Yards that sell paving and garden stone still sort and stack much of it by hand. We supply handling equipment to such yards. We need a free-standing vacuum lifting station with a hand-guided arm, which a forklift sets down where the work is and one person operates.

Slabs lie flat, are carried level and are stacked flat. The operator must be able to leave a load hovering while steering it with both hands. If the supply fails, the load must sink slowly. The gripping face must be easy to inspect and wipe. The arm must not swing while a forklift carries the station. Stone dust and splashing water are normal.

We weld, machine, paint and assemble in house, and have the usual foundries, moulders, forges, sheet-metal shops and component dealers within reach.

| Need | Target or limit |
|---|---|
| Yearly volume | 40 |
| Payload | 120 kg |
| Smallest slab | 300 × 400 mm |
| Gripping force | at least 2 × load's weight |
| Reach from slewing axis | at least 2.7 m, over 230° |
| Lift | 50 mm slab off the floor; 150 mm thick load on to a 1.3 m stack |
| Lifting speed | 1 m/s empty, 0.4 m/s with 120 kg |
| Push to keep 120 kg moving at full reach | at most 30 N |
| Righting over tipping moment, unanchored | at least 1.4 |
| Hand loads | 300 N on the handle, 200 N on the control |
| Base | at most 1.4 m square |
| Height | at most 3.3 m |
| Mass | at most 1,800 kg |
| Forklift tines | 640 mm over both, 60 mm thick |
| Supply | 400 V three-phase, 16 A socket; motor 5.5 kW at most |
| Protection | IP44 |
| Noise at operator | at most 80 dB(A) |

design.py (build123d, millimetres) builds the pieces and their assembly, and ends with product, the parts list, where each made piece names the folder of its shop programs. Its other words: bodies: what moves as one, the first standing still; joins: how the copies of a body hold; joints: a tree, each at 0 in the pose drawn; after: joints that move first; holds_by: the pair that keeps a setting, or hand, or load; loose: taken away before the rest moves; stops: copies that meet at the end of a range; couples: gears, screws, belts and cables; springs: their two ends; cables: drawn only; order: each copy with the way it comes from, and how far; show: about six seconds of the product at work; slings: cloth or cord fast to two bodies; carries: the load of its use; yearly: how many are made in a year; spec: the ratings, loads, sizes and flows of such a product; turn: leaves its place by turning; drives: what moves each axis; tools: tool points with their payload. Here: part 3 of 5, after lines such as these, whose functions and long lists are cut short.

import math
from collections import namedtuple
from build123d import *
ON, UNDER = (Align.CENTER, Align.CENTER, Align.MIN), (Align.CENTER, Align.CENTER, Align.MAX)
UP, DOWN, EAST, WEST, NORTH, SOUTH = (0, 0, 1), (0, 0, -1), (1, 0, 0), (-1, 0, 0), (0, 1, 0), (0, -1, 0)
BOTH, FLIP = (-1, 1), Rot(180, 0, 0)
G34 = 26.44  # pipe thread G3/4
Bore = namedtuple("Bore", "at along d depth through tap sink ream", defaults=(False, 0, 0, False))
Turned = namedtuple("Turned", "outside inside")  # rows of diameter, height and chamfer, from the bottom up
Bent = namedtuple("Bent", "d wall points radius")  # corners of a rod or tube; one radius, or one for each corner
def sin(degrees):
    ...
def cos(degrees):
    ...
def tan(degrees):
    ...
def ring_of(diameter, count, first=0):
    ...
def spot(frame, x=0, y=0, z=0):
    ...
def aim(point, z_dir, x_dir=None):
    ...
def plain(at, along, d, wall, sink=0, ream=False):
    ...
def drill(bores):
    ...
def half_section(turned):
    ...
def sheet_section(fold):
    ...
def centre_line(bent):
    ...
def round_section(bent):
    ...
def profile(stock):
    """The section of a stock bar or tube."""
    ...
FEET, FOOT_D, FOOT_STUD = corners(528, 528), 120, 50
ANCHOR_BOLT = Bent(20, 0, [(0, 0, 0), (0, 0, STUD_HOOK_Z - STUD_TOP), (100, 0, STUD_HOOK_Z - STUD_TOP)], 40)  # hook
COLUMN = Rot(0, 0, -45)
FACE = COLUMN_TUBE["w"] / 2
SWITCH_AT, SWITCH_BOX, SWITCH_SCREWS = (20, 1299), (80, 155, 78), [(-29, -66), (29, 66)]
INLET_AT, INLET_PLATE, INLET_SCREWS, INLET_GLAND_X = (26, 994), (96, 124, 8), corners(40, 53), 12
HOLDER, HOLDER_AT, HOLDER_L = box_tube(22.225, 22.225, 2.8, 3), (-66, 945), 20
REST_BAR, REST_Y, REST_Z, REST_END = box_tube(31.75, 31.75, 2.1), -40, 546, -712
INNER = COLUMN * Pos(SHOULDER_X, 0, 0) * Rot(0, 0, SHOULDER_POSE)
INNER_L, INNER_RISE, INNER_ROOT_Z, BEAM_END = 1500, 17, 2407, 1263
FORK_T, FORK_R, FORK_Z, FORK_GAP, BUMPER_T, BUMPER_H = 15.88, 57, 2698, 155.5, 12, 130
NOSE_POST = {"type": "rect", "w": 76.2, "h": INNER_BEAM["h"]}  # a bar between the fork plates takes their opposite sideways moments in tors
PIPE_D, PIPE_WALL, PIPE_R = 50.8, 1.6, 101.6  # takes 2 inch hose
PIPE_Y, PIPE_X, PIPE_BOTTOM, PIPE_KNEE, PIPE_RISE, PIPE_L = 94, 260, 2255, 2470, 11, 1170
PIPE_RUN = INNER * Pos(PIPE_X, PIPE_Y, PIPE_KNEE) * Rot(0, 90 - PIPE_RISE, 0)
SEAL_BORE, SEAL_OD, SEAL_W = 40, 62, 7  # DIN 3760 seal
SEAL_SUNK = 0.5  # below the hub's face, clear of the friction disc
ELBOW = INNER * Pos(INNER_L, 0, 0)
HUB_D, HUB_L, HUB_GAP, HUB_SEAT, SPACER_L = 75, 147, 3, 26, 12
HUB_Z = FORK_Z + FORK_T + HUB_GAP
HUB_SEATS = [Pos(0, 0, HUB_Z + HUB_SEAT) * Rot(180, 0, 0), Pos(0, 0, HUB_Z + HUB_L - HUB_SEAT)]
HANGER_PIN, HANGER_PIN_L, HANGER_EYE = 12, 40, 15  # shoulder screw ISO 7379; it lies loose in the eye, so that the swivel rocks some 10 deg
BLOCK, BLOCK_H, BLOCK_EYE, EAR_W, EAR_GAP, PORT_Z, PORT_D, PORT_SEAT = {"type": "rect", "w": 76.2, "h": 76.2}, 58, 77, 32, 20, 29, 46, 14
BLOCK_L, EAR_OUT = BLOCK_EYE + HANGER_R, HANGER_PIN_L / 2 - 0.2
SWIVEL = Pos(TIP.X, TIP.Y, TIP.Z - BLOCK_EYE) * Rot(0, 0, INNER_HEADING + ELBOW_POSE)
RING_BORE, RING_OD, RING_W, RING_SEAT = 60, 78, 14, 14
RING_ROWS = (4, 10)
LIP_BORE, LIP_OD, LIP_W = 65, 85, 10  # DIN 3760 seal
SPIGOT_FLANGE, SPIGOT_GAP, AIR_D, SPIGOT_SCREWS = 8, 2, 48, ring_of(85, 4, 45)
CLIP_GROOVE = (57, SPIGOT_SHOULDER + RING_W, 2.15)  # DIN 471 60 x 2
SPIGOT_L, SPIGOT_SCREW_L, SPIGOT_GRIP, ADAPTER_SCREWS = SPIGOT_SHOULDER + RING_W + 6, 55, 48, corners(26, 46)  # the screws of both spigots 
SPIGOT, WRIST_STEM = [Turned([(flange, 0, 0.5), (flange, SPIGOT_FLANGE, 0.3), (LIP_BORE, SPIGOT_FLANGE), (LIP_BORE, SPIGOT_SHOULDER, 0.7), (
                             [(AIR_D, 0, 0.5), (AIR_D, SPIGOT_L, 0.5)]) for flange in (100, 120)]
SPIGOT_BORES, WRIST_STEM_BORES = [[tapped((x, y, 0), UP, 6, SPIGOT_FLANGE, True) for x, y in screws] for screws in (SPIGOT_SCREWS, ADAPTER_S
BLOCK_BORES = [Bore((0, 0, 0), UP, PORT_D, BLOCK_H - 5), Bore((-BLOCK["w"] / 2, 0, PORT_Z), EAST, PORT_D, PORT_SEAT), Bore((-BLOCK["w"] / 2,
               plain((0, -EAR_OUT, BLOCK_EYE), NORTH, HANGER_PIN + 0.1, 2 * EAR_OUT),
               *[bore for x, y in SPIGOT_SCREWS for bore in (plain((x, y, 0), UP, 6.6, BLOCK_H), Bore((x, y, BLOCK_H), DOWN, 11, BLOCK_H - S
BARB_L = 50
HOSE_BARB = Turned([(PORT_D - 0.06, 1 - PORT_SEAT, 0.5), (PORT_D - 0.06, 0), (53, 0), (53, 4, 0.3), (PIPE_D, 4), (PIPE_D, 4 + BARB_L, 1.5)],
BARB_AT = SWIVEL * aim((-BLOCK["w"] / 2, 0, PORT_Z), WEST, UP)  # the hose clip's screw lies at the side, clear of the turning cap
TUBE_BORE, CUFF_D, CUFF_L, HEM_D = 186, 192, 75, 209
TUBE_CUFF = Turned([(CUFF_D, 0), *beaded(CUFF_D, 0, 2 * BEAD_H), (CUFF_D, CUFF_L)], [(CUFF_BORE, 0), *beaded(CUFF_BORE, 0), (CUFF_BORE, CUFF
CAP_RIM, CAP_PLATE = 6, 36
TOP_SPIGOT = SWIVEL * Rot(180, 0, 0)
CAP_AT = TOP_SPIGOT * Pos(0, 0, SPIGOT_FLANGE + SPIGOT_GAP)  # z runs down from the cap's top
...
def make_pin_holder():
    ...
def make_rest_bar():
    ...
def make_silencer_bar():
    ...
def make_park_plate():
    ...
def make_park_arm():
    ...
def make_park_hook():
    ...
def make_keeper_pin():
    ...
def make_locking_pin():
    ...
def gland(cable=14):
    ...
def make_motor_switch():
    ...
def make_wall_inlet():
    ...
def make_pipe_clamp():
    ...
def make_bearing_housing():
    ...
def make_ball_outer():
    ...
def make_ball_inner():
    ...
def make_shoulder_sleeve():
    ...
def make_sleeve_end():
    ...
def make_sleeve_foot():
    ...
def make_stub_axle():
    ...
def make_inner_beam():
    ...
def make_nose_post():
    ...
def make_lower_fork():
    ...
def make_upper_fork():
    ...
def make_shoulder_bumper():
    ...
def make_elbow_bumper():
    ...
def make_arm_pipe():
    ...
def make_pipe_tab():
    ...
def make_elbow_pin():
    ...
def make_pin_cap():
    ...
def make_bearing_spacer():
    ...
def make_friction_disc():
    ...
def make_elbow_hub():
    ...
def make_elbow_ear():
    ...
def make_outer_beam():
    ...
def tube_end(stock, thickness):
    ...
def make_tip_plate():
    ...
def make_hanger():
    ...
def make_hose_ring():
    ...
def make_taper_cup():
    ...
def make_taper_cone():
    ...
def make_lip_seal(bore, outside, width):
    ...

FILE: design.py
# ---------------------------------------------------------------- swivel and lift tube
def make_swivel_elbow():
    with BuildPart() as block:
        extrude(profile(BLOCK), BLOCK_H)
        with BuildSketch(Plane.XY.offset(BLOCK_H)):
            Rectangle(EAR_W, 2 * EAR_OUT)
            Rectangle(EAR_W, EAR_GAP, mode=Mode.SUBTRACT)
        extrude(amount=BLOCK_L - BLOCK_H)
        drill(BLOCK_BORES)
    return block.part


def make_hose_barb():
    return turned(HOSE_BARB)


def grooved(shape, grooves, bores=()):
    with BuildPart() as piece:
        revolve(half_section(shape), Axis.Z)
        for root, start, width in grooves:
            with Locations((0, 0, start)):
                add(annulus(2 * root, root, width), mode=Mode.SUBTRACT)
        drill(bores)
    return piece.part


def make_spigot():
    return grooved(SPIGOT, [CLIP_GROOVE], SPIGOT_BORES)


def make_wrist_spigot():
    return grooved(WRIST_STEM, [CLIP_GROOVE], WRIST_STEM_BORES)


def make_tube_cap():
    return turned(TUBE_CAP, CAP_BORES)


def make_check_seat():
    return turned(CHECK_SEAT, CHECK_BORES)


def make_check_flap():
    return annulus(FLAP_D, FLAP_HOLE, FLAP_T)


def make_flap_stop():
    return turned(FLAP_STOP)


def bearing_ring(bore, outside):
    with BuildPart() as ring:
        revolve(half_section(Turned([(outside, 0, 0.4), (outside, RING_W, 0.4)], [(bore, 0, 0.4), (bore, RING_W, 0.4)])), Axis.Z)
        with Locations(*[(0, 0, z) for z in RING_ROWS]):
            Torus((RING_BORE + RING_OD) / 4, 2.3, mode=Mode.SUBTRACT)
    return ring.part


def make_bearing_outer():
    return bearing_ring(71.7, RING_OD)


def make_bearing_inner():
    return bearing_ring(RING_BORE, 66.3)


def make_bearing_balls():
    with BuildPart() as balls:
        with Locations((0, 0, RING_ROWS[0])):
            add(annulus(70.5, 67.5, RING_ROWS[1] - RING_ROWS[0]))  # cage
        with Locations(*[(0, 0, z) for z in RING_ROWS]), PolarLocations((RING_BORE + RING_OD) / 4, 20):
            Sphere(2.25)
    return balls.part


def make_circlip():
    inner = CLIP_GROOVE[0] / 2
    with BuildPart() as clip:
        with BuildSketch():
            with Locations((0, 1.2)):
                Circle(inner + 4.6)
            with Locations((0, -inner)):
                Rectangle(16, 13)
            Circle(inner, mode=Mode.SUBTRACT)
            Rectangle(6.3, 2 * inner, align=(Align.CENTER, Align.MAX), mode=Mode.SUBTRACT)
            with Locations((-5.6, -inner - 4), (5.6, -inner - 4)):
                Circle(1.25, mode=Mode.SUBTRACT)
        extrude(amount=2)
    return clip.part


def tube_line(before=0, after=0):
    """The slack tube's centre line in its plane, from cuff to cuff, or from lower down, and on into the head."""
    down, into_head = Vector(DOWN), Vector(-sin(LEAN), 0, -cos(LEAN))
    top, bottom = Vector(0, 0, TUBE_TOP), Vector(-SLACK, 0, PARKED.Z) - into_head * POT_H
    with BuildLine() as line:
        Spline(top + down * max(before, 0), *[(x, 0, z) for x, z in TUBE_LINE], bottom, tangents=[down, into_head])
        if after:
            Line(bottom, bottom + into_head * after)
    return line.wire()


def creased_skin(beads, ends):
    """Cones that each touch two neighbouring balls meet in flat creases."""
    runs = [((b - a).normalized(), (r - s) / (b - a).length) for (a, r), (b, s) in zip(beads, beads[1:])]
    runs = [(run, lean, math.sqrt(1 - lean * lean)) for run, lean in runs]
    creases = [ends[0]]
    for (centre, r), (u, a, p), (v, b, q) in zip(beads[1:], runs, runs[1:]):
        normal = u / p + v / q
        creases.append(Plane(centre + normal * (r * (a / p + b / q) / normal.dot(normal)), z_dir=normal))
    creases.append(ends[1])
    faces = []
    for (centre, r), (run, lean, upright), start, end in zip(beads, runs, creases, creases[1:]):
        plane, length = Plane(centre - run * r, x_dir=run.cross(Vector(NORTH)), z_dir=run), 3 * r + (end.origin - start.origin).length
        radii = [(r + (r - z) * lean) / upright for z in (0, length)]
        cone = Solid.make_cone(*radii, length, plane) if abs(lean) > 1e-9 else Solid.make_cylinder(r, length, plane)
        faces += cone.split(start, Keep.TOP).split(end, Keep.BOTTOM).faces().filter_by(GeomType.PLANE, reverse=True)
    return faces


def sleeve_of(line, rings, wall):
    """A thin wall along the line, from rows of place, diameter and sideways shift; it ends in plain hems."""
    ends = [Plane(line.position_at(at), z_dir=line.tangent_at(at)) for at in (0, 1)]
    centres = [line.position_at(at) + Vector(NORTH).cross(line.tangent_at(at)) * shift for at, d, shift in rings]
    for end, hem, sense in ((0, 1, 1), (-1, -2, -1)):
        centres[hem] = centres[end] + ends[end].z_dir * sense * (centres[hem] - centres[end]).length
    skins = [creased_skin([(centre, d / 2 - less) for centre, (at, d, shift) in zip(centres, rings)], ends) for less in (0, wall)]
    rims = [Face(Wire.make_circle(d / 2, end), [Wire.make_circle(d / 2 - wall, end)]) for end, (at, d, shift) in zip(ends, (rings[0], rings[-1]))]
    return Solid(Shell([*skins[0], *skins[1], *rims])).fix()


def make_lift_tube():
    line = tube_line()
    count = 2 * round(line.length / COIL_PITCH)
    return sleeve_of(line, [(k / count, COIL_D if k % 2 == 0 and 0 < k < count else CUFF_D, 0) for k in range(count + 1)], TUBE_WALL)

def make_tube_cover():
    """Loose cloth: it lies in uneven folds, deepest where the tube sags."""
    rings = []
    for k in range(COVER_RINGS + 1):
        along = k / COVER_RINGS
        above, below = next(pair for pair in zip(COVER_GIRTH, COVER_GIRTH[1:]) if pair[1][0] >= along)
        _, girth, depth = Vector(above) + (Vector(below) - Vector(above)) * ((along - above[0]) / (below[0] - above[0]))
        rings.append((along, girth + depth * ((-1) ** k * (1 + 0.3 * sin(59 * k))), 0.25 * depth * sin(137 * k)))
    line = tube_line(TOP_SLEEVE_L - CUFF_L, POT_H - RIM_T)
    stitches = [aim(line.position_at(at), line.tangent_at(at), SOUTH) * Pos(0, shift) * Rot(0, 0, SEAM_TURN - 90) * Pos(d / 2, 0) for at, d, shift in rings[SEAM_HEM:-SEAM_HEM]]
    with BuildPart() as cover:
        add(sleeve_of(line, rings, COVER_T), clean=False)
        loft([stitch * Face.make_rect(SEAM_H, SEAM_W) for stitch in stitches], ruled=True, clean=False)
        with Locations(TUBE_PLANE.inverse() * HEAD * Pos(DUCT_X, 0, VALVE_Z)):
            Box(2 * (SEAT_X - DUCT_X), DUCT["w"] + 6, DUCT["h"] + 6, mode=Mode.SUBTRACT)  # opening for the valve's duct
    return cover.part


def make_top_strap():
    with BuildPart() as strap:
        with BuildSketch(Plane.XZ.rotated((0, 0, STRAP_LAP[0]))):
            with Locations((HEM_D / 2 + COVER_T / 2, 0)):
                Rectangle(2 * COVER_T, STRAP_W, align=Align.MIN)
        revolve(axis=Axis.Z, revolution_arc=STRAP_LAP[1] - STRAP_LAP[0])
        add(annulus(HEM_D + 2 * COVER_T, HEM_D, STRAP_W))
    return strap.part


def joint_sleeve(length, ribs):
    return grooved(Turned([(HEM_D, 0, 1.5), (HEM_D, length)], [(CUFF_D, 0), (CUFF_D, 6), (COIL_D + 4, 10), (COIL_D + 4, length)]), [(HEM_D - 3, z, 4) for z in ribs])


def make_band_clamp(bore, width, high, knob=0):
    """A worm-drive clip: band, worm housing, and screw head or knob."""
    with BuildPart() as clip:
        Cylinder(bore / 2 + 0.8, width)
        with Locations((bore / 2 + high / 2, 0, 0)):
            Box(high, 16, width)
            with Locations(aim((0, 8, 0), NORTH)):
                Cylinder(high / 2 - 0.6, 14 if knob else 6, align=ON)
            if knob:
                with Locations(aim((0, 22, 0), NORTH)):
                    Cylinder(knob / 2, 12, align=ON)
        Cylinder(bore / 2, width, mode=Mode.SUBTRACT)
    return clip.part


# ---------------------------------------------------------------- control head
def make_head_floor():
    with BuildPart() as floor:
        revolve(half_section(HEAD_FLOOR), Axis.Z)
        drill(FLOOR_BORES)
        with Locations(NO_LOAD * Pos(0, 0, POCKET_FOOT) * FLIP):
            Cone(POCKET_D / 2, 0, POCKET_D / 2 / tan(DRILL_POINT / 2), align=ON, mode=Mode.SUBTRACT)
    return floor.part


def make_head_shell():
    with BuildPart() as shell:
        add(annulus(TUBE_BORE, TUBE_BORE - 2 * POT_T, POT_H - RIM_T))
        with BuildSketch():
            Polygon((0, 0), (TUBE_BORE, -TUBE_BORE * tan(NOTCH_ANGLE)), (TUBE_BORE, TUBE_BORE * tan(NOTCH_ANGLE)), align=None)
        extrude(amount=DUCT["h"], mode=Mode.SUBTRACT)
    return shell.part


def make_shell_bead():
    return bent(SHELL_BEAD)


def make_valve_duct():
    return length_of(DUCT, SEAT_X - DUCT_X)


def make_valve_plate():
    with BuildPart() as plate:
        with BuildSketch():
            with Locations((0, BOX_Z)):
                RectangleRounded(VALVE_BOX["w"], VALVE_BOX["h"], VALVE_BOX["r"])
            with Locations((0, VALVE_Z)):
                Circle(SEAT_HOLE / 2, mode=Mode.SUBTRACT)
        extrude(amount=SEAT_T)
        drill(SEAT_BORES)
    return plate.part


def make_valve_box():
    with BuildPart() as box:
        extrude(profile(VALVE_BOX), GRILLE_X - BOX_X)
        drill(BOX_BORES)
    return box.part


def make_handle_block():
    with BuildPart() as block:
        extrude(profile(HANDLE_BLOCK), HANDLE_BLOCK_L)
        drill(HANDLE_BLOCK_BORES)
    return block.part


def make_seat_ring():
    return turned(SEAT_RING)


def make_valve_plug():
    return turned(VALVE_PLUG)


def make_plug_facing():
    return annulus(PLUG_D, NOSE_D, FACING_T)


def make_rocker():
    low, high, top = CAM.Y - CAM_R, CAM.Y + CAM_R, VALVE_Z + 9
    with BuildPart() as rocker:
        with BuildSketch() as side:
            Polygon((0, -CAM_R), (ROCKER_CHIN, -CAM_R), (ROCKER_CHIN, low), (CAM.X, low), (CAM.X, high), (ROCKER_BACK, high), (ROCKER_BACK, top), (PLUG_BACK, top), (PLUG_BACK, 0), (0, 0), align=None)
            for corner in ((ROCKER_BACK, high), (ROCKER_BACK, top), (ROCKER_CHIN, -CAM_R)):
                fillet(side.vertices().sort_by_distance(corner)[0], 4)
            Circle(ROCKER_HUB)
            with Locations(CAM):
                Circle(CAM_R)
        extrude(amount=ROCKER_T)
        drill(ROCKER_BORES)
    return rocker.part


def make_lever_shaft():
    return turned(LEVER_SHAFT, SHAFT_BORES)


def make_control_lever():
    return bent(LEVER)


def make_handle():
    return bent(HANDLE, HANDLE_BORES)


def make_inlet_grille():
    with BuildPart() as grille:
        with BuildSketch():
            with Locations((0, BOX_Z)):
                RectangleRounded(VALVE_BOX["w"], VALVE_BOX["h"], VALVE_BOX["r"])
            for row, length in enumerate(GRILLE_SLOT_L):
                with Locations(*[(s * (GRILLE_RIB + length) / 2, BOX_Z + GRILLE_PITCH * (row - (len(GRILLE_SLOT_L) - 1) / 2)) for s in BOTH]):
                    SlotOverall(length, GRILLE_SLOT_W, mode=Mode.SUBTRACT)
            with Locations(*GRILLE_SCREWS):
                Circle(2.75, mode=Mode.SUBTRACT)
        extrude(amount=GRILLE_T)
    return grille.part


def make_hover_boss():
    return turned(HOVER_BOSS)


def make_load_screw():
    """Its knob is knurled."""
    return grooved(LOAD_SCREW, [LOAD_RELIEF])


def make_plunger():
    return grooved(PLUNGER, [PLUNGER_GROOVE])


def make_plunger_clip():
    outside, bore, thickness = PLUNGER_CLIP
    with BuildPart() as clip:
        add(annulus(outside, bore, thickness))
        Box(outside, 0.82 * bore, thickness, align=(Align.MIN, Align.CENTER, Align.MIN), mode=Mode.SUBTRACT)
    return clip.part


def coil(spring):
    return annulus(spring["outer"], spring["outer"] - 2 * spring["wire"], spring["fitted_length"])


def make_valve_spring():
    hook, tip = RETURN_TIPS
    with BuildPart() as spring:
        add(bent(Bent(RETURN_WIRE, 0, [hook, (hook.X, hook.Y, 0), (0, hook.Y, 0)], RETURN_BEND)))
        with Locations((0, 0, -RETURN_WIRE / 2 - 0.02)):
            add(annulus(2 * RETURN_R + RETURN_WIRE + 0.04, 2 * RETURN_R - RETURN_WIRE - 0.04, tip.Z + RETURN_WIRE + 0.04))
        with Locations(aim(tip, (-cos(RETURN_DIP), sin(RETURN_DIP), 0))):
            Cylinder(RETURN_WIRE / 2, RETURN_LEG, align=ON)
    return spring.part


def make_load_spring():
    return coil(LOAD_SPRING)


def make_plunger_spring():
    return coil(PLUNGER_SPRING)


def make_poppet_spring():
    return coil(POPPET_SPRING)


def make_hover_spring():
    return coil(HOVER_SPRING)


def make_poppet():
    with BuildPart() as plate:
        with BuildSketch():
            Circle(POPPET_D / 2)
            with Locations(*POPPET_STUDS):
                Circle(4.4, mode=Mode.SUBTRACT)
            with Locations(*ring_of(28, 2, NO_LOAD_ANGLE + 90)):
                Circle(3, mode=Mode.SUBTRACT)  # through these the pad's vacuum falls with the tube's
        extrude(amount=POPPET_T)
    return plate.part


def make_poppet_stud():
    return turned(POPPET_STUD)


def make_park_eye():
    with BuildPart() as eye:
        extrude(sheet_section(PARK_EYE), EYE_W / 2, both=True)
        drill(EYE_BORES)
        with BuildSketch(Plane(EYE_CENTRE, x_dir=(-sin(LEAN), 0, cos(LEAN)), z_dir=(-cos(LEAN), 0, -sin(LEAN)))):
            with Locations(((HOOK_D - EYE_SLOT[0]) / 2, 0)):
                SlotOverall(*EYE_SLOT)
        extrude(amount=PARK_EYE.t, mode=Mode.SUBTRACT)
    return eye.part


def make_wrist_gasket():
    return annulus(NECK_D, RING_OD + 0.4, GASKET_T, WRIST_SCREWS)


def make_wrist_housing():
    return turned(WRIST_HOUSING, WRIST_BORES)


def make_wrist_grip():
    return turned(WRIST_GRIP)


def make_bush(bore, length):
    outside, end = bore + 2 * BUSH_WALL, BUSH_FLANGE - length
    return turned(Turned([(outside, end, 0.4), (outside, 0), (bore + 8, 0), (bore + 8, BUSH_FLANGE)], [(bore + 0.04, end), (bore + 0.04, BUSH_FLANGE)]))


def make_spring_pin(d, length):
    with BuildPart() as pin:
        revolve(half_section(Turned([(d, -length, 0.4), (d, 0, 0.4)], [(0.6 * d, -length), (0.6 * d, 0)])), Axis.Z)
        with Locations((0, d / 2, 0)):
            Box(0.5, 3, length, align=UNDER, mode=Mode.SUBTRACT)
    return pin.part


def make_thumb_screw(d, length):
    with BuildPart() as screw:
        revolve(half_section(Turned([(d, -length, 0.6), (d, 0), (2 * d, 0), (2 * d, 1.6 * d), (4 * d, 1.6 * d, 0.6), (4 * d, 2.5 * d, 0.6)], [])), Axis.Z)
        with Locations((0, 0, 2 * d)), PolarLocations(2 * d, 24):
            Box(1, 1, 2 * d, rotation=(0, 0, 45), mode=Mode.SUBTRACT)
    return screw.part


def make_wing_screw(d, length):
    with BuildPart() as screw:
        revolve(half_section(Turned([(d, -length, 0.6), (d, 0), (2 * d, 0), (1.6 * d, d)], [])), Axis.Z)
        with BuildSketch(Plane.XZ):
            with Locations((0, 1.4 * d)):
                SlotOverall(5 * d, 1.8 * d)
        extrude(amount=0.4 * d, both=True)
    return screw.part


# ---------------------------------------------------------------- gripper
def make_guard_disc():
    return annulus(DISC_D, AIR_D, DISC_T, ADAPTER_SCREWS)


def make_cushion():
    return annulus(CUSHION_D, AIR_D, CUSHION_T, ADAPTER_SCREWS, CUSHION_SPACER[0] - 0.5)  # its holes grip the spacers


def make_adapter():
    with BuildPart() as plate:
        add(annulus(ADAPTER_D, AIR_D, ADAPTER_T))
        drill(ADAPTER_BORES)
    return plate.part


def make_manifold():
    with BuildPart() as box:
        extrude(Pos(0, 0, MANIFOLD_X[0]) * profile(MANIFOLD), MANIFOLD_X[1] - MANIFOLD_X[0])
        drill(MANIFOLD_BORES)
    return box.part


def make_manifold_cap():
    return tube_end(MANIFOLD, MANIFOLD_CAP_T)


def make_top_nipple():
    return turned(TOP_NIPPLE)


def make_pad_nipple():
    return turned(PAD_NIPPLE)


def make_gripper_leg():
    top = MANIFOLD_BOTTOM - PIVOT[1]
    toe = [(p.X, p.Z) for p in (spot(Rot(0, PAD_POSE, 0), u, 0, -PIVOT_N) for u in (LEG_TOE - 14, LEG_TOE))]  # the pad rests on it
    with BuildPart() as leg:
        with BuildSketch():
            Polygon((LEG_BACK, 0), (0, -LEG_R), *toe, (LEG_FRONT + 6, 20), (LEG_FRONT - 4, top), (LEG_BACK, top), align=None)
            Circle(LEG_R + 1)
            Circle(KNUCKLE_D / 2 + 0.1, mode=Mode.SUBTRACT)
        extrude(amount=LEG_T)
    return leg.part


def make_pad_knuckle():
    return turned(PAD_KNUCKLE)


def make_index_disc():
    with BuildPart() as disc:
        with BuildSketch():
            Circle(INDEX_R)
            Circle(KNUCKLE_D / 2 + 0.1, mode=Mode.SUBTRACT)
            with Locations(Rot(0, 0, 180 - PAD_POSE - LEVEL_TILT) * Pos(INDEX_R, 0)):
                Rectangle(2 * LATCH_THROW, NOTCH_W, mode=Mode.SUBTRACT)
        extrude(amount=INDEX_T)
    return disc.part


def make_latch_guide():
    return turned(LATCH_GUIDE)


def make_latch_stand():
    with BuildPart() as stand:
        with BuildSketch():
            Rectangle(STAND_L, PIVOT_N - GUIDE_D / 2, align=Align.MIN)
        extrude(amount=STAND_T)
    return stand.part


def make_latch_bolt():
    return turned(LATCH_BOLT)


def make_latch_spring():
    return coil(LATCH_SPRING)


def make_latch_knob():
    with BuildPart() as knob:
        with Locations((0, 0, KNOB_H - KNOB_D / 2)):
            Sphere(KNOB_D / 2)
        split(bisect_by=Plane.XY)
        drill([Bore((0, 0, 0), UP, LATCH_STEM, KNOB_THREAD)])
    return knob.part


def make_frame_sleeve():
    return turned(FRAME_SLEEVE, FRAME_SLEEVE_BORES)


def make_pad_plate():
    with BuildPart() as plate:
        with BuildSketch():
            RectangleRounded(*PAD_SIZE, PAD_R)
            with Locations(*PAD_NIPPLES):
                Circle(NIPPLE_HOLE / 2, mode=Mode.SUBTRACT)
        extrude(amount=PAD_T)
    return plate.part


def make_pad_lug():
    with BuildPart() as lug:
        with BuildSketch() as side:
            Polygon((-PAD_LUG_HEEL, -PIVOT_N), (PAD_LUG_R, -PIVOT_N), (PAD_LUG_R, PAD_LUG_R), (-PAD_LUG_HOLE_AT - PAD_LUG_HOLE, PAD_LUG_R), align=None)
            fillet(side.vertices().group_by(Axis.Y)[-1], PAD_LUG_R)
            Circle(PAD_PIN / 2 + 0.2, mode=Mode.SUBTRACT)
            with Locations((-PAD_LUG_HOLE_AT, 0)):
                Circle(PAD_LUG_HOLE / 2, mode=Mode.SUBTRACT)
        extrude(amount=PAD_LUG_T, dir=UP)
    return lug.part


def make_pad_handle():
    return bent(PAD_HANDLE)


def make_pad_rail():
    with BuildPart() as rail:
        extrude(Pos(0, 0, RAIL_START) * profile(PAD_RAIL), PAD_RAIL_L - RAIL_START)
        Cylinder(FRAME_D / 2, 2 * FRAME_D, rotation=(0, 90, 0), mode=Mode.SUBTRACT)  # saddle for the handle
    return rail.part


def make_tilt_bar():
    with BuildPart() as bar:
        add(grooved(TILT_BAR, TILT_GROOVES))
        Cylinder(FRAME_D / 2, 2 * FRAME_D, rotation=(0, 90, 0), mode=Mode.SUBTRACT)  # saddle for the handle
    return bar.part


def make_pad_seal():
    with BuildPart() as seal:
        for rows, mode in ((((0, -2), (-LIP_H / 2, -2), (-LIP_H, LIP_FLARE)), Mode.ADD), (((0, -16), (-LIP_H / 2, -14), (-LIP_H, LIP_FLARE - 3)), Mode.SUBTRACT)):
            for z, out in rows:
                with BuildSketch(Plane.XY.offset(z)):
                    RectangleRounded(PAD_SIZE[0] + 2 * out, PAD_SIZE[1] + 2 * out, PAD_R + out)
            loft(ruled=True, mode=mode)
    return seal.part


def make_hand_grip():
    return turned(Turned([(33, -FRAME_GRIP_L, 1), (33, 6 - FRAME_GRIP_L), (30, 10 - FRAME_GRIP_L), (32, -FRAME_GRIP_L / 2), (30, 4, 3)], [(0.97 * FRAME_D, -FRAME_GRIP_L), (0.97 * FRAME_D, 0), (0, 0), (0, 4)]))


def make_tube_plug(stock):
    with BuildPart() as plug:
        for z, less, length in ((0, 0, 5), (-14, stock["wall"] - 0.25, 14)):
            with BuildSketch(Plane.XY.offset(z)):
                if stock["type"] == "box":
                    RectangleRounded(stock["w"] - 2 * less, stock["h"] - 2 * less, stock["r"] - less)
                else:
                    Circle(stock["d"] / 2 - less)
            extrude(amount=length)
        fillet(plug.edges().group_by(Axis.Z)[-1], 2)
    return plug.part


# ---------------------------------------------------------------- filters and hoses
def make_filter_can():
    with BuildPart() as can:
        revolve(half_section(Turned([(PIPE_D, -STUB_OUT, 1), (PIPE_D, 0), (FILTER_D, 0, 6), (FILTER_D, FILTER_H - 5), (FILTER_D + 10, FILTER_H - 5), (FILTER_D + 10, FILTER_H)],
                                    [(46, -STUB_OUT), (46, 3), (FILTER_D - 3, 3, 4), (FILTER_D - 3, FILTER_H)])), Axis.Z)
        with Locations(*FILTER_SCREWS):
            Cylinder(9, 17, align=ON)
        drill([Bore((x, y, 0), UP, 8, 14) for x, y in FILTER_SCREWS])
    return can.part


def make_filter_lid():
    with BuildPart() as lid:
        revolve(half_section(Turned([(FILTER_D + 10, 0), (FILTER_D + 10, 5), (FILTER_D, 5), (FILTER_D - 4, 30), (FILTER_D - 44, LID_H), (PIPE_D, LID_H), (PIPE_D, LID_H + STUB_OUT, 1)],
                                    [(FILTER_D - 4, 0), (FILTER_D - 8, 29), (FILTER_D - 46, LID_H - 3), (46, LID_H - 3), (46, LID_H + STUB_OUT)])), Axis.Z)
        for turn in (0, 120, 240):  # spring catches
            with BuildSketch(Plane.XZ.rotated((0, 0, turn - 120))):
                Polygon(*[(FILTER_D / 2 + r, z) for r, z in ((1, -8), (9, -8), (9, 10), (2, 34), (-16, 50), (-19, 49), (-4, 29), (-1, 5), (5, 5), (5, -5), (1, -5))], align=None)
            extrude(amount=7, both=True)
    return lid.part


def make_filter_cartridge():
    with BuildPart() as cartridge:
        with Locations((0, 0, -4)):
            add(annulus(114, 56, 4))
        with Locations((0, 0, -140)):
            Cylinder(57, 4, align=ON)
            with PolarLocations(44, 30):
                Box(24, 2, 138, align=ON)  # pleats
    return cartridge.part


def make_filter_link():
    return length_of(FILTER_LINK, LINK_L)


def make_suction_hose():
    """Ribbed between its plain ends."""
    line = centre_line(SUCTION_HOSE)
    with BuildPart() as groove:
        with BuildSketch(Plane.XZ):
            Polygon((HOSE_D / 2 - RIB_DEPTH, 0), (HOSE_D / 2 + RIB_DEPTH, -RIB_GAP), (HOSE_D / 2 + RIB_DEPTH, RIB_GAP), align=None)
        revolve(axis=Axis.Z)
    places = [run / line.length for run in range(HOSE_CUFF_L + RIB_PITCH, int(line.length) - HOSE_CUFF_L - RIB_GAP, RIB_PITCH)]
    with BuildPart() as hose:
        sweep(round_section(SUCTION_HOSE), line)
        with Locations(*[aim(line.position_at(at), line.tangent_at(at)) for at in places]):
            add(groove.part, mode=Mode.SUBTRACT, clean=False)
    return hose.part


# ---------------------------------------------------------------- power unit
def make_bed():
    holes = [(x, y, 11) for x, y in MOUNTS] + [(MOTOR_AT[0] + x, MOTOR_AT[1] + y, 11) for x, y in MOTOR_FEET] + [(*JACK_AT, 13)]
    with BuildPart() as bed:
        extrude(Pos(BED_X[0], 0, 0) * sheet_section(BED), BED_X[1] - BED_X[0], dir=EAST)
        drill([plain((x, y, 0), DOWN, d, BED_T) for x, y, d in holes] + BED_BORES)
        with BuildSketch():
            with Locations(*ANGLE_BOLTS):
                SlotCenterToCenter(2 * ANGLE_SHIFT, 11)
        extrude(amount=-BED_T, mode=Mode.SUBTRACT)
    return bed.part


def make_saddle_angle():
    with BuildPart() as angle:
        extrude(profile(ANGLE), ANGLE_L / 2, both=True)
        drill(ANGLE_BORES)
    return angle.part

def make_blower_saddle():
    with BuildPart() as saddle:
        extrude(sheet_section(SADDLE), SADDLE_W / 2, both=True)
        with BuildSketch(Plane.YZ):
            with Locations(*[(y, BED_Z + SADDLE_BOLT_Z - SADDLE_Z + (BELT_DROP - BELT_TAKE_UP) / 2) for y in SADDLE_BOLTS]):
                SlotCenterToCenter(BELT_DROP + BELT_TAKE_UP, 11, rotation=90)
        extrude(amount=2 * SADDLE_X[1], mode=Mode.SUBTRACT)
        drill([plain((BLOWER_AT[0] + x, y, 0), UP, 13, BED_T) for x, y in BLOWER_FEET])
    return saddle.part


def make_rubber_mount():
    h, (below, above) = MOUNT_H, MOUNT_STUDS
    return turned(Turned([(10, -below, 1), (10, 0), (MOUNT_D, 0), (MOUNT_D, 3), (MOUNT_D - 7, h / 2), (MOUNT_D, h - 3), (MOUNT_D, h), (10, h), (10, h + above, 1)], []))


def make_motor_housing():
    front, back, core = -36, COWL_L - MOTOR_LB, 112
    with BuildPart() as housing:
        with BuildSketch(Plane.YZ.offset(back)):
            Circle(core)
            with PolarLocations(core + 4, 32):
                Rectangle(24, 4.5)  # cooling fins
        extrude(amount=front - 30 - back)
        with Locations(ACROSS):
            for radius, start, end in ((124, front - 30, front), (116, front, -14), (52, -14, -1), (MOTOR_AC / 2 - 3, back - 20, back)):  # end shields and bearing seat
                with Locations((0, 0, start)):
                    Cylinder(radius, end - start, align=ON)
        with Locations((-159, 0, -MOTOR_H)):
            with Locations((0, 96, 0), (0, -96, 0)):
                Box(170, 58, MOTOR_FOOT_T, align=ON)
            with Locations((0, 77, 0), (0, -77, 0)):
                Box(160, 20, 68, align=ON)
        with Locations((TERMINAL_X, 0, 100)):
            Box(TERMINAL_W, TERMINAL_W, TERMINAL_TOP - 108, align=ON)
        with BuildSketch(Plane((TERMINAL_X, 0, TERMINAL_TOP - 10))):
            RectangleRounded(TERMINAL_W + 6, TERMINAL_W + 6, 8)
        extrude(amount=10)
        with Locations(aim(MOTOR_GLAND, SOUTH)):
            add(gland())
        with Locations(aim(LEAD_GLAND, SOUTH)):
            add(gland(LEAD_D))
        for x, z in ((x, z) for x in (-95, -205) for z in (-52, 52)):  # pads for feet on the side
            with Locations(aim((x, -95, z), SOUTH)):
                Box(26, 26, 28, align=ON)
                with Locations((0, 0, 18)):
                    Cylinder(5, 10, align=ON, mode=Mode.SUBTRACT)
        drill([plain((x, y, -MOTOR_H), UP, 12, MOTOR_FOOT_T) for x, y in MOTOR_FEET] + [plain((0, 0, 0), WEST, MOTOR_SHAFT[0] + 0.1, MOTOR_LB), plain((-75, 0, 0), WEST, 122, 150)])
    return housing.part


def make_motor_cowl():
    with BuildPart() as cowl:
        revolve(half_section(Turned([(MOTOR_AC - 66, 0, 4), (MOTOR_AC, 52), (MOTOR_AC, COWL_L)], [(0, 0), (0, 2), (MOTOR_AC - 72, 2), (MOTOR_AC - 6, 54), (MOTOR_AC - 6, COWL_L)])), Axis.Z)
        with BuildSketch():
            for radius in (82, 66, 50, 34):
                Circle(radius + 4)
                Circle(radius - 4, mode=Mode.SUBTRACT)
            with PolarLocations(0, 3):
                Rectangle(MOTOR_AC, 9, mode=Mode.SUBTRACT)
        extrude(amount=3, mode=Mode.SUBTRACT)  # air grille
        with Locations(*COWL_SCREWS):
            Cylinder(5, 4, align=ON)  # screw heads
    return cowl.part


def keyed_end(d, length, key, top):
    with BuildPart() as end:
        revolve(half_section(Turned([(d, 0), (d, length, 1)], [])), Axis.Z)
        with Locations((top - key / 2, 0, length / 2)):
            Box(key, key, length - 10)
    return end.part


def make_motor_shaft():
    with BuildPart() as shaft:
        add(keyed_end(*MOTOR_SHAFT))
        Cylinder(MOTOR_SHAFT[0] / 2, MOTOR_LB - 40, align=UNDER)
        with Locations((0, 0, -150)):
            Cylinder(60, 140)  # rotor
        with Locations((0, 0, 75 - MOTOR_LB)), PolarLocations(58, 7):
            Box(90, 3, 44)  # fan
    return shaft.part


def make_blower_housing():
    """Two side-channel stages behind a drive-end shield with both ports."""
    r = BLOWER_D / 2
    with BuildPart() as housing:
        with BuildSketch(Plane.YZ):
            Circle(r - 12)
            with PolarLocations(r - 8, 28):
                Rectangle(16, 5)  # cooling ribs
        extrude(amount=BLOWER_L - 20)
        with Locations(ACROSS):
            for radius, start, end in ((r, 0, 20), (r, 140, 160), (r, BLOWER_L - 35, BLOWER_L - 20), (100, BLOWER_L - 20, BLOWER_L), (BLOWER_NOSE_D / 2, 2 - BLOWER_NOSE, 0)):
                with Locations((0, 0, start)):
                    Cylinder(radius, end - start, align=ON)
        with Locations((130, 0, -BLOWER_DROP)):
            Box(200, 205, BLOWER_FOOT_T, align=ON)
            Box(200, 90, 40, align=ON)
        drill([plain((20, 0, 0), EAST, BLOWER_D - 36, BLOWER_L - 55), plain((-BLOWER_NOSE, 0, 0), EAST, BLOWER_SHAFT[0] + 8.1, BLOWER_L + 15)])
        drill([plain((x, y, -BLOWER_DROP), UP, 13, BLOWER_FOOT_T) for x, y in BLOWER_FEET])
        drill([plain(spot(BLOWER.inverse() * port), EAST, 42, 24) for port in PORTS] + [Bore(spot(BLOWER.inverse() * port, s * FLANGE_BOLT), EAST, 6, 16) for port in PORTS for s in BOTH])
    return housing.part


def make_blower_rotor():
    with BuildPart() as rotor:
        add(keyed_end(*BLOWER_SHAFT))
        Cylinder(BLOWER_SHAFT[0] / 2 + 4, BLOWER_L + 12, align=UNDER)
        with Locations((0, 0, -110), (0, 0, -230)):
            Cylinder(85, 14)
            with PolarLocations(100, 24):
                Box(40, 3, 44)
    return rotor.part


def pulley(shape, shaft, bores):
    rim = shape.outside[-1][0] / 2
    with BuildPart() as wheel:
        revolve(half_section(shape), Axis.Z)
        with BuildSketch(Plane.XZ):
            with Locations(*[(rim, GROOVE_Z + row) for row in BELT_ROWS]):
                Polygon(*[(-depth, s * (BELT_W / 2 - depth * tan(BELT_FLANK))) for s, depth in ((-1, 0), (1, 0), (1, GROOVE_DEPTH), (-1, GROOVE_DEPTH))], align=None)
        revolve(axis=Axis.Z, mode=Mode.SUBTRACT)
        Box(shaft[3] + KEYWAY_PLAY, shaft[2], PULLEY_L, align=(Align.MIN, Align.CENTER, Align.MIN), mode=Mode.SUBTRACT)  # DIN 6885 keyway
        drill(bores)
    return wheel.part


def make_motor_pulley():
    return pulley(MOTOR_PULLEY, MOTOR_SHAFT, MOTOR_PULLEY_BORES)


def make_blower_pulley():
    return pulley(BLOWER_PULLEY, BLOWER_SHAFT, BLOWER_PULLEY_BORES)


def make_v_belt():
    apart, r1, r2 = BELT_RUN.length, MOTOR_PITCH / 2, BLOWER_PITCH / 2
    slope = math.degrees(math.asin((r1 - r2) / apart))
    a, b = (r1 * sin(slope), r1 * cos(slope)), (apart + r2 * sin(slope), r2 * cos(slope))
    low = BELT_W / 2 - BELT_H * tan(BELT_FLANK)
    with BuildPart() as belt:
        with BuildLine() as pitch_line:
            Line(a, b)
            ThreePointArc(b, (apart + r2, 0), (b[0], -b[1]))
            Line((b[0], -b[1]), (a[0], -a[1]))
            ThreePointArc((a[0], -a[1]), (-r1, 0), a)
        with BuildSketch(Plane((*a, 0), x_dir=(sin(slope), cos(slope), 0), z_dir=(cos(slope), -sin(slope), 0))):
            Polygon((BELT_PITCH_LINE, -BELT_W / 2), (BELT_PITCH_LINE, BELT_W / 2), (BELT_PITCH_LINE - BELT_H, low), (BELT_PITCH_LINE - BELT_H, -low), align=None)
        sweep(path=pitch_line.wire())
    return belt.part


def make_belt_guard():
    with BuildPart() as guard:
        extrude(Pos(GUARD_X[0], 0, 0) * sheet_section(BELT_GUARD), GUARD_X[1] - GUARD_X[0], dir=EAST)
        drill([plain((x, y - GUARD_Y, 0), UP, 6.6, GUARD_T) for x, y in GUARD_SCREWS])
    return guard.part


def make_guard_wall():
    with BuildPart() as wall:
        extrude(Pos(COVER_X[0] + GUARD_T, 0, 0) * sheet_section(GUARD_WALL), COVER_X[1] - COVER_X[0] - GUARD_T, dir=EAST)
    return wall.part


def shaft_room(y, z, width, drop, rise):
    """The room that a shaft takes as it drops and rises, in the guard's side."""
    with BuildSketch() as room:
        with Locations((y - GUARD_Y, z - BED_Z + (rise - drop) / 2)):
            if drop + rise:
                SlotCenterToCenter(drop + rise, width, rotation=90)
            else:
                Circle(width / 2)
    return room.sketch


def guard_cheek(y, z, width, drop, rise):
    """Its slot is open to the front."""
    with BuildPart() as cheek:
        with BuildSketch():
            Polygon(*GUARD_OUTLINE, align=None)
            offset(amount=GUARD_T, kind=Kind.INTERSECTION)
            split(bisect_by=Plane.ZX.offset(3))
            add(shaft_room(y, z, width, drop, rise), mode=Mode.SUBTRACT)
            with Locations((y - GUARD_Y, z - BED_Z + (rise - drop) / 2)):
                Rectangle(2 * GUARD_R, width + drop + rise, align=(Align.MAX, Align.CENTER), mode=Mode.SUBTRACT)
        extrude(amount=GUARD_T, dir=UP)
    return cheek.part


def make_motor_cheek():
    return guard_cheek(*MOTOR_SLOT)


def make_blower_cheek():
    return guard_cheek(*BLOWER_SLOT)


def slot_cover(y, z, width, drop, rise):
    """Stands on the bed and shuts the cheek's slot in front of the shaft."""
    with BuildPart() as cover:
        with BuildSketch():
            Polygon(*GUARD_WALL.points[:-1], (GUARD_R, WALL_TOP), (GUARD_R, 0), align=None)
            offset(amount=GUARD_T, kind=Kind.INTERSECTION)
            with Locations((y - GUARD_Y, 0)):
                Rectangle(2 * GUARD_R, z + rise + width / 2 + 20 - BED_Z, align=(Align.MAX, Align.MIN), mode=Mode.INTERSECT)
            add(shaft_room(y, z, width, drop, rise), mode=Mode.SUBTRACT)
        extrude(amount=GUARD_T, dir=UP)
    return cover.part


def make_motor_slot_cover():
    return slot_cover(*MOTOR_SLOT)


def make_blower_slot_cover():
    return slot_cover(*BLOWER_SLOT)


def make_nose_collar():
    return annulus(COLLAR_D, BLOWER_NOSE_D - 1, COLLAR_T)


def port_flange(bore, thickness):
    with BuildPart() as flange:
        with BuildSketch():
            SlotOverall(2 * FLANGE_BOLT + 20, 64)
            Circle(bore / 2, mode=Mode.SUBTRACT)
            with Locations((-FLANGE_BOLT, 0), (FLANGE_BOLT, 0)):
                Circle(3.3, mode=Mode.SUBTRACT)
        extrude(amount=thickness)
    return flange.part


def make_suction_flange():
    return port_flange(PIPE_D + 0.3, FLANGE_T)


def make_exhaust_flange():
    return port_flange(EXHAUST_D + 0.3, FLANGE_T)


def make_port_gasket():
    return port_flange(44, PORT_GASKET_T)


def make_thermal_switch():
    with BuildPart() as switch:
        with BuildSketch():
            Circle(6)
            Rectangle(THERMAL_X, 8, align=(Align.MIN, Align.CENTER))
            Circle(3.2, mode=Mode.SUBTRACT)
        extrude(amount=THERMAL_EYE_T)
        with Locations((THERMAL_X, 0, 0)):
            Cylinder(THERMAL_D / 2, THERMAL_H, align=ON)
    return switch.part


def make_suction_pipe():
    return bent(SUCTION_PIPE, SUCTION_BORES)


def make_relief_valve():
    with BuildPart() as valve:
        revolve(half_section(Turned([(G34, -RELIEF_THREAD, 1), (G34, 0), (30, 0), (30, 12), (42, 12, 1), (42, 62, 2), (14, 62), (14, 72, 1)], [(19, -RELIEF_THREAD), (19, 10), (0, 10), (0, 72)])), Axis.Z)
        add(hexagon(32, 12))
        Cylinder(9.5, 10, align=ON, mode=Mode.SUBTRACT)
        with Locations((0, 0, 36)), PolarLocations(21, 10):
            Box(6, 5, 32, mode=Mode.SUBTRACT)  # air inlets
    return valve.part


def make_exhaust_stub():
    return length_of(EXHAUST_STUB, EXHAUST_STUB_L)


def make_exhaust_pipe():
    return bent(EXHAUST_PIPE)


def silencer_shell(length, bores):
    with BuildPart() as shell:
        extrude(profile(SHELL), length)
        drill(bores)
    return shell.part


def make_stack_shell():
    return silencer_shell(STACK_SHELL_L, STACK_SHELL_BORES)


def make_muffler_shell():
    return silencer_shell(MUFFLER_SHELL_L, MUFFLER_SHELL_BORES)


def make_stack_cap():
    return turned(STACK_CAP, STACK_CAP_BORES)


def make_muffler_cap():
    return turned(MUFFLER_CAP)


def make_stack_lid():
    return turned(STACK_LID, STACK_LID_BORES)


def make_muffler_lid():
    return turned(MUFFLER_CAP, MUFFLER_LID_BORES)


def make_stack_band():
    return length_of(STACK_BAND, STACK_CAP_L)


def make_stack_stay():
    with BuildPart() as stay:
        with BuildSketch():
            Polygon((0, -STAY_W / 2), (0, STAY_W / 2), (STAY_END.X, STAY_END.Y + STAY_W * 0.75), (STAY_END.X, STAY_END.Y - STAY_W * 0.75), align=None)
            with Locations((STAY_END.X, STAY_END.Y)):
                Circle(STACK_BAND["d"] / 2, mode=Mode.SUBTRACT)
        extrude(amount=STAY_T, dir=UP)
    return stay.part


def make_core(length):
    with BuildPart() as core:
        extrude(profile(CORE), length)
        runs = int(length // (CORE_RUN + CORE_LAND))
        with Locations(*[(0, 0, length / 2 + (k - (runs - 1) / 2) * (CORE_RUN + CORE_LAND)) for k in range(runs)]), PolarLocations(CORE["d"] / 2, CORE_ROWS, 180 / CORE_ROWS):
            Box(4 * CORE["wall"], CORE_HOLE, CORE_RUN, mode=Mode.SUBTRACT)
    return core.part


def make_liner(length):
    return annulus(SHELL["d"] - 2 * SHELL["wall"], EXHAUST_D + 1, length)


# ---------------------------------------------------------------- hood
def make_hood_post():
    return length_of(HOOD_TUBE, HOOD_H)


def hood_rail(span, bores):
    with BuildPart() as rail:
        extrude(profile(HOOD_TUBE), span / 2 - HOOD_T, both=True)
        drill(bores)
    return rail.part


def make_side_rail():
    return hood_rail(HOOD_D, SIDE_RAIL_BORES)


def make_long_rail():
    return hood_rail(HOOD_W, LONG_RAIL_BORES)


def perforated(width, mesh, screws):
    holes = [place * Wire.make_rect(mesh[0], mesh[0]) for place in GridLocations(MESH, MESH, *mesh[1:])] + [Pos(x, y) * Wire.make_circle(2.4) for x, y in screws]
    with BuildPart() as panel:
        extrude(Face(Wire.make_rect(width, PANEL_H), holes), PANEL_T, dir=UP, clean=False)
    return panel.part


def make_rear_panel():
    return perforated(PANEL_W, PANEL_MESH, PANEL_SCREWS)


def make_side_panel():
    return perforated(HOOD_D - 16, SIDE_MESH, [])


def make_roof():
    with BuildPart() as roof:
        with BuildSketch():
            RectangleRounded(HOOD_W, HOOD_D, HOOD_TUBE["r"])
            with Locations(*[(x, s * POST_Y) for x in ROOF_SCREW_X for s in BOTH]):
                Circle(2.4, mode=Mode.SUBTRACT)
        extrude(amount=PANEL_T)
    return roof.part


# ---------------------------------------------------------------- standard fasteners
FLATS = {5: 8, 6: 10, 8: 13, 10: 16, 12: 18, 20: 30}
BOLT_HEAD = {6: 4, 8: 5.3, 10: 6.4, 12: 7.5}
NUT_H = {6: 5.2, 10: 8.4, 12: 10.8, 20: 18}
WASHERS = {10: (20, 10.5, 2), 20: (37, 21, 3)}


def hexagon(flats, height):
    with BuildPart() as head:
        with BuildSketch():
            RegularPolygon(flats / 2, 6, major_radius=False)
        extrude(amount=height)
    return head.part


def make_screw(kind, d, length):
    shank = [(d, -length, 0.6), (d, 0)]
    rows, top = {"ISO4017": (shank, 0), "ROD": (shank, 0), "ISO4026": (shank, 0), "ISO4027": ([(d / 4, -length), (d, 3 * d / 8 - length), (d, 0)], 0),
                 "ISO4762": (shank + [(1.5 * d + 1, 0), (1.5 * d + 1, d, 0.5)], d),
                 "ISO10642": ([shank[0], (d, -0.62 * d), (2.24 * d, 0)], 0), "ISO7380": (shank + [(1.9 * d, 0), (1.9 * d, 0.1 * d), (1.5 * d, 0.35 * d), (0.8 * d, 0.55 * d)], 0.55 * d),
                 "TAPPING": ([(0.8, -length), (d, 3.4 - length), (d, 0), (8, 0), (8, 2), (5.2, 3.5)], 3.5)}[kind]
    with BuildPart() as screw:
        revolve(half_section(Turned(rows, [])), Axis.Z)
        if kind == "ISO4017":
            add(hexagon(FLATS[d], BOLT_HEAD[d]))
        elif kind != "ROD":
            with Locations((0, 0, top - 0.45 * d)):
                add(hexagon(0.5 * d if kind in ("ISO4026", "ISO4027") else 0.65 * d, 0.45 * d), mode=Mode.SUBTRACT)
    return screw.part


def make_shoulder_screw(length):
    """ISO 7379, shoulder 12, thread M10."""
    with BuildPart() as screw:
        revolve(half_section(Turned([(10, -length - 16, 0.9), (10, -length - 3), (7.9, -length - 3), (7.9, -length), (12, -length, 0.3), (12, 0), (18, 0), (18, 8, 0.7)], [])), Axis.Z)
        with Locations((0, 0, 3)):
            add(hexagon(6, 5), mode=Mode.SUBTRACT)
    return screw.part


def make_nut(d, height=None, collar=0):
    with BuildPart() as nut:
        add(hexagon(FLATS[d], height or NUT_H[d]))
        if collar:
            Cylinder(0.7 * d, NUT_H[d] + collar, align=ON)
        Cylinder(d / 2, 4 * d, mode=Mode.SUBTRACT)
    return nut.part


# ---------------------------------------------------------------- places
AT_FEET = [Pos(x, y, 0) for x, y in FEET]
NOSE = INNER * Pos(BEAM_END + NOSE_POST["w"] / 2, 0, FORK_Z + FORK_T)
TAPER_SEATS, JIB_SEALS = [ELBOW * seat for seat in HUB_SEATS], [ELBOW * Pos(0, 0, HUB_Z + SEAL_SUNK), ELBOW * Pos(0, 0, HUB_Z + HUB_L - SEAL_SUNK) * FLIP]
WRIST = HEAD * Pos(0, 0, WRIST_Z)
SPIGOTS, SWIVEL_MOUTHS = [TOP_SPIGOT, WRIST_SPIGOT], [CAP_AT, WRIST]
CUFFS = [CAP_AT * Pos(0, 0, CAP_RIM), HEAD * Pos(0, 0, POT_H - CUFF_L)]
LEVER_AT, LOAD_AT, NO_LOAD_AT = HEAD * Pos(SHAFT_X, 0, 0), HEAD * Pos(LOAD_X, 0, 0), HEAD * NO_LOAD
RETURN_AT = LEVER_AT * aim((0, -RETURN_Y, 0), SOUTH, EAST)
GRILLE_AT = HEAD * Pos(GRILLE_X, 0, 0) * ACROSS
POPPET_AT = HEAD * Pos(0, 0, RIM_T)
PAD_FRAME = PAD * Pos(0, 0, FRAME_N)
SOCKETS = [PAD * aim((SOCKET_U, s * FRAME_Y, SOCKET_OD / 2), EAST, UP) for s in BOTH]
PINS = [(SWIVEL * aim((0, -EAR_OUT, BLOCK_EYE), SOUTH, EAST), HANGER_PIN_L), (PAD * aim((PIVOT_U, -PAD_LUG_Y - PAD_LUG_T, PIVOT_N), SOUTH, EAST), PAD_PIN_L)]
PIN_ENDS = [head * Pos(0, 0, -length) * FLIP for head, length in PINS]
TOP_STUBS = [HEAD * nipple for nipple in TOP_NIPPLES]
PAD_STUBS = [PAD * aim((x, y, 0), UP, WEST) for x, y in PAD_NIPPLES]
SMALL_MOUTHS = [*[stub * Pos(0, 0, TOP_NIPPLE_L) for stub in TOP_STUBS], *[stub * Pos(0, 0, PAD_NIPPLE_L) for stub in PAD_STUBS]]
SMALL_CUFF_L, SMALL_PUSH, SMALL_CLIP_AT = 30, 24, 15
LID_MOUTHS = [place * Pos(0, 0, FILTER_H + LID_H + STUB_OUT) for place in FILTERS]
CAN_MOUTHS = [place * Pos(0, 0, -STUB_OUT) * FLIP for place in FILTERS]
HOSE_MOUTHS = [CAN_MOUTHS[0], INNER * Pos(PIPE_X, PIPE_Y, PIPE_BOTTOM) * FLIP, PIPE_RUN * Pos(0, 0, PIPE_L), BARB_AT * Pos(0, 0, 4 + BARB_L)]
COUPLERS, SUCTION_MOUTH = [LID_MOUTHS[0], CAN_MOUTHS[1]], aim((*SUCTION_END, INLET_PORT[1]), SOUTH, UP)
ARCH_CLIP = Pos(HOSE_START.X, HOSE_START.Y, 2242)
CLIPS = [*[mouth * Pos(0, 0, -HOSE_PUSH / 2) for mouth in (*HOSE_MOUTHS, SUCTION_MOUTH, ARCH_CLIP)], *[mouth * Pos(0, 0, COUPLER_PUSH / 2) for mouth in COUPLERS]]
KNOB_MOUTHS = [*COUPLERS, LID_MOUTHS[1]]
KNOB_CLIPS = [Pos(spot(mouth, 0, 0, -push / 2)) * Rot(0, 0, 90) for mouth, push in zip(KNOB_MOUTHS, (COUPLER_PUSH, COUPLER_PUSH, HOSE_PUSH))]
SWITCH, INLET = [COLUMN * aim((x, -FACE, z), SOUTH, EAST) for x, z in (SWITCH_AT, INLET_AT)]
PARK = COLUMN * aim((FACE, HOOK_TOP.Y, PARK_Z), EAST, NORTH)
HOLDER_FOOT = COLUMN * Pos(HOLDER_AT[0], -FACE - HOLDER["w"] / 2, HOLDER_AT[1])
MOTOR_BOLTS = [(MOTOR_AT[0] + x, MOTOR_AT[1] + y) for x, y in MOTOR_FEET]
BLOWER_BOLTS = [(BLOWER_AT[0] + x, BLOWER_AT[1] + y) for x, y in BLOWER_FEET]
ANGLES = [aim((x, BLOWER_AT[1], BED_Z), (0, s, 0), (-s, 0, 0)) for s, x in zip(BOTH, SADDLE_X)]
SADDLE_SEATS = [place * aim((-BED_T, SADDLE_BOLT_Z, s * y), WEST, UP) for s, place in zip(BOTH, ANGLES) for y in SADDLE_BOLTS]
ANGLE_SEATS = [Pos(x, y, BED_Z - BED_T) * FLIP for x, y in ANGLE_BOLTS]
STACK = Pos(*STACK_AT, STACK_Z)
LIDS = [STACK * Pos(0, 0, STACK_L) * FLIP, MUFFLER * Pos(0, 0, MUFFLER_NEAR + MUFFLER_L) * FLIP]
LID_SEATS = [lid * seat for lid, seats in zip(LIDS, (STACK_SCREWS, MUFFLER_SCREWS)) for seat in seats]
REAR_PANELS = [HOOD * aim((x, HOOD_D / 2, HOOD_H / 2), NORTH, WEST) for x in PANEL_X]
KEEPER = HOOK * aim((KEEPER_X, HOOK_D / 2, 0), NORTH, UP)
STAY_PLATE = COLUMN * aim((-FACE, *STAY_AT), WEST, NORTH)
RELIEF = aim((RELIEF_X, INLET_PORT[0] - RELIEF_SOCKET_AT, INLET_PORT[1]), SOUTH, EAST)
PORT_SEATS = [port * Pos(s * FLANGE_BOLT, 0, PORT_GAP + FLANGE_T) for port in PORTS for s in BOTH]  # the last one holds the thermal switch

if __name__ == "__main__":
    base_end_wall, base_side_wall, base_floor, foot_socket = make_base_end_wall(), make_base_side_wall(), make_base_floor(), make_foot_socket()
    cage_hoop, cage_bar, cage_post, anchor_frame, anchor_plate = make_cage_hoop(), make_cage_bar(), make_cage_post(), make_anchor_frame(), make_anchor_plate()

    anchor_bolt, concrete, levelling_foot, concrete_insert = bent(ANCHOR_BOLT), make_concrete(), make_levelling_foot(), make_concrete_insert()
    column_foot, column, column_cap, column_lug = make_column_foot(), make_column(), make_column_cap(), make_column_lug()
    filter_shelf, grab_handle, pin_holder = make_filter_shelf(), make_grab_handle(), make_pin_holder()
    rest_bar, rest_plug, silencer_bar, locking_pin = make_rest_bar(), make_tube_plug(REST_BAR), make_silencer_bar(), make_locking_pin()
    park_plate, park_arm, park_hook, keeper_pin = make_park_plate(), make_park_arm(), make_park_hook(), make_keeper_pin()
    motor_switch, wall_inlet, pipe_clamp, earth_lug = make_motor_switch(), make_wall_inlet(), make_pipe_clamp(), annulus(12, 6.4, 1)
    bearing_housing, ball_outer, ball_inner, stub_axle = make_bearing_housing(), make_ball_outer(), make_ball_inner(), make_stub_axle()
    shoulder_sleeve, sleeve_foot, sleeve_end, shoulder_bumper = make_shoulder_sleeve(), make_sleeve_foot(), make_sleeve_end(), make_shoulder_bumper()
    inner_beam, nose_post, lower_fork, upper_fork, elbow_ear = make_inner_beam(), make_nose_post(), make_lower_fork(), make_upper_fork(), make_elbow_ear()
    elbow_bumper, arm_pipe, pipe_tab, elbow_pin, pin_cap = make_elbow_bumper(), make_arm_pipe(), make_pipe_tab(), make_elbow_pin(), make_pin_cap()
    bearing_spacer, friction_disc, elbow_hub, outer_beam = make_bearing_spacer(), make_friction_disc(), make_elbow_hub(), make_outer_beam()
    tip_plate, hanger, hose_ring, taper_cup, taper_cone = make_tip_plate(), make_hanger(), make_hose_ring(), make_taper_cup(), make_taper_cone()
    jib_seal, swivel_seal = make_lip_seal(SEAL_BORE, SEAL_OD, SEAL_W), make_lip_seal(LIP_BORE, LIP_OD, LIP_W)
    swivel_elbow, hose_barb, spigot, tube_cap, check_seat, check_flap = make_swivel_elbow(), make_hose_barb(), make_spigot(), make_tube_cap(), make_check_seat(), make_check_flap()
    bearing_outer, bearing_inner, bearing_balls, circlip, wrist_spigot = make_bearing_outer(), make_bearing_inner(), make_bearing_balls(), make_circlip(), make_wrist_spigot()
    lift_tube, tube_cuff, tube_cover, tube_clamp = make_lift_tube(), turned(TUBE_CUFF), make_tube_cover(), make_band_clamp(CUFF_D, 12, 5)
    top_sleeve, bottom_sleeve = joint_sleeve(TOP_SLEEVE_L, (14, 32, 50, 68)), joint_sleeve(CUFF_L - 5, ())
    top_strap, bottom_strap = make_top_strap(), annulus(HEM_D + 2 * COVER_T, HEM_D, RIM_T)
    head_floor, head_shell, valve_duct, valve_plate, valve_box = make_head_floor(), make_head_shell(), make_valve_duct(), make_valve_plate(), make_valve_box()
    handle_block, seat_ring, valve_plug, plug_facing, rocker = make_handle_block(), make_seat_ring(), make_valve_plug(), make_plug_facing(), make_rocker()
    lever_shaft, control_lever, handle, inlet_grille, shell_bead = make_lever_shaft(), make_control_lever(), make_handle(), make_inlet_grille(), make_shell_bead()
    hover_boss, load_screw, load_spring, plunger, plunger_spring = make_hover_boss(), make_load_screw(), make_load_spring(), make_plunger(), make_plunger_spring()
    index_disc, latch_guide, latch_stand, latch_bolt, latch_spring = make_index_disc(), make_latch_guide(), make_latch_stand(), make_latch_bolt(), make_latch_spring()
    latch_knob, frame_sleeve, plunger_clip, flap_stop = make_latch_knob(), make_frame_sleeve(), make_plunger_clip(), make_flap_stop()
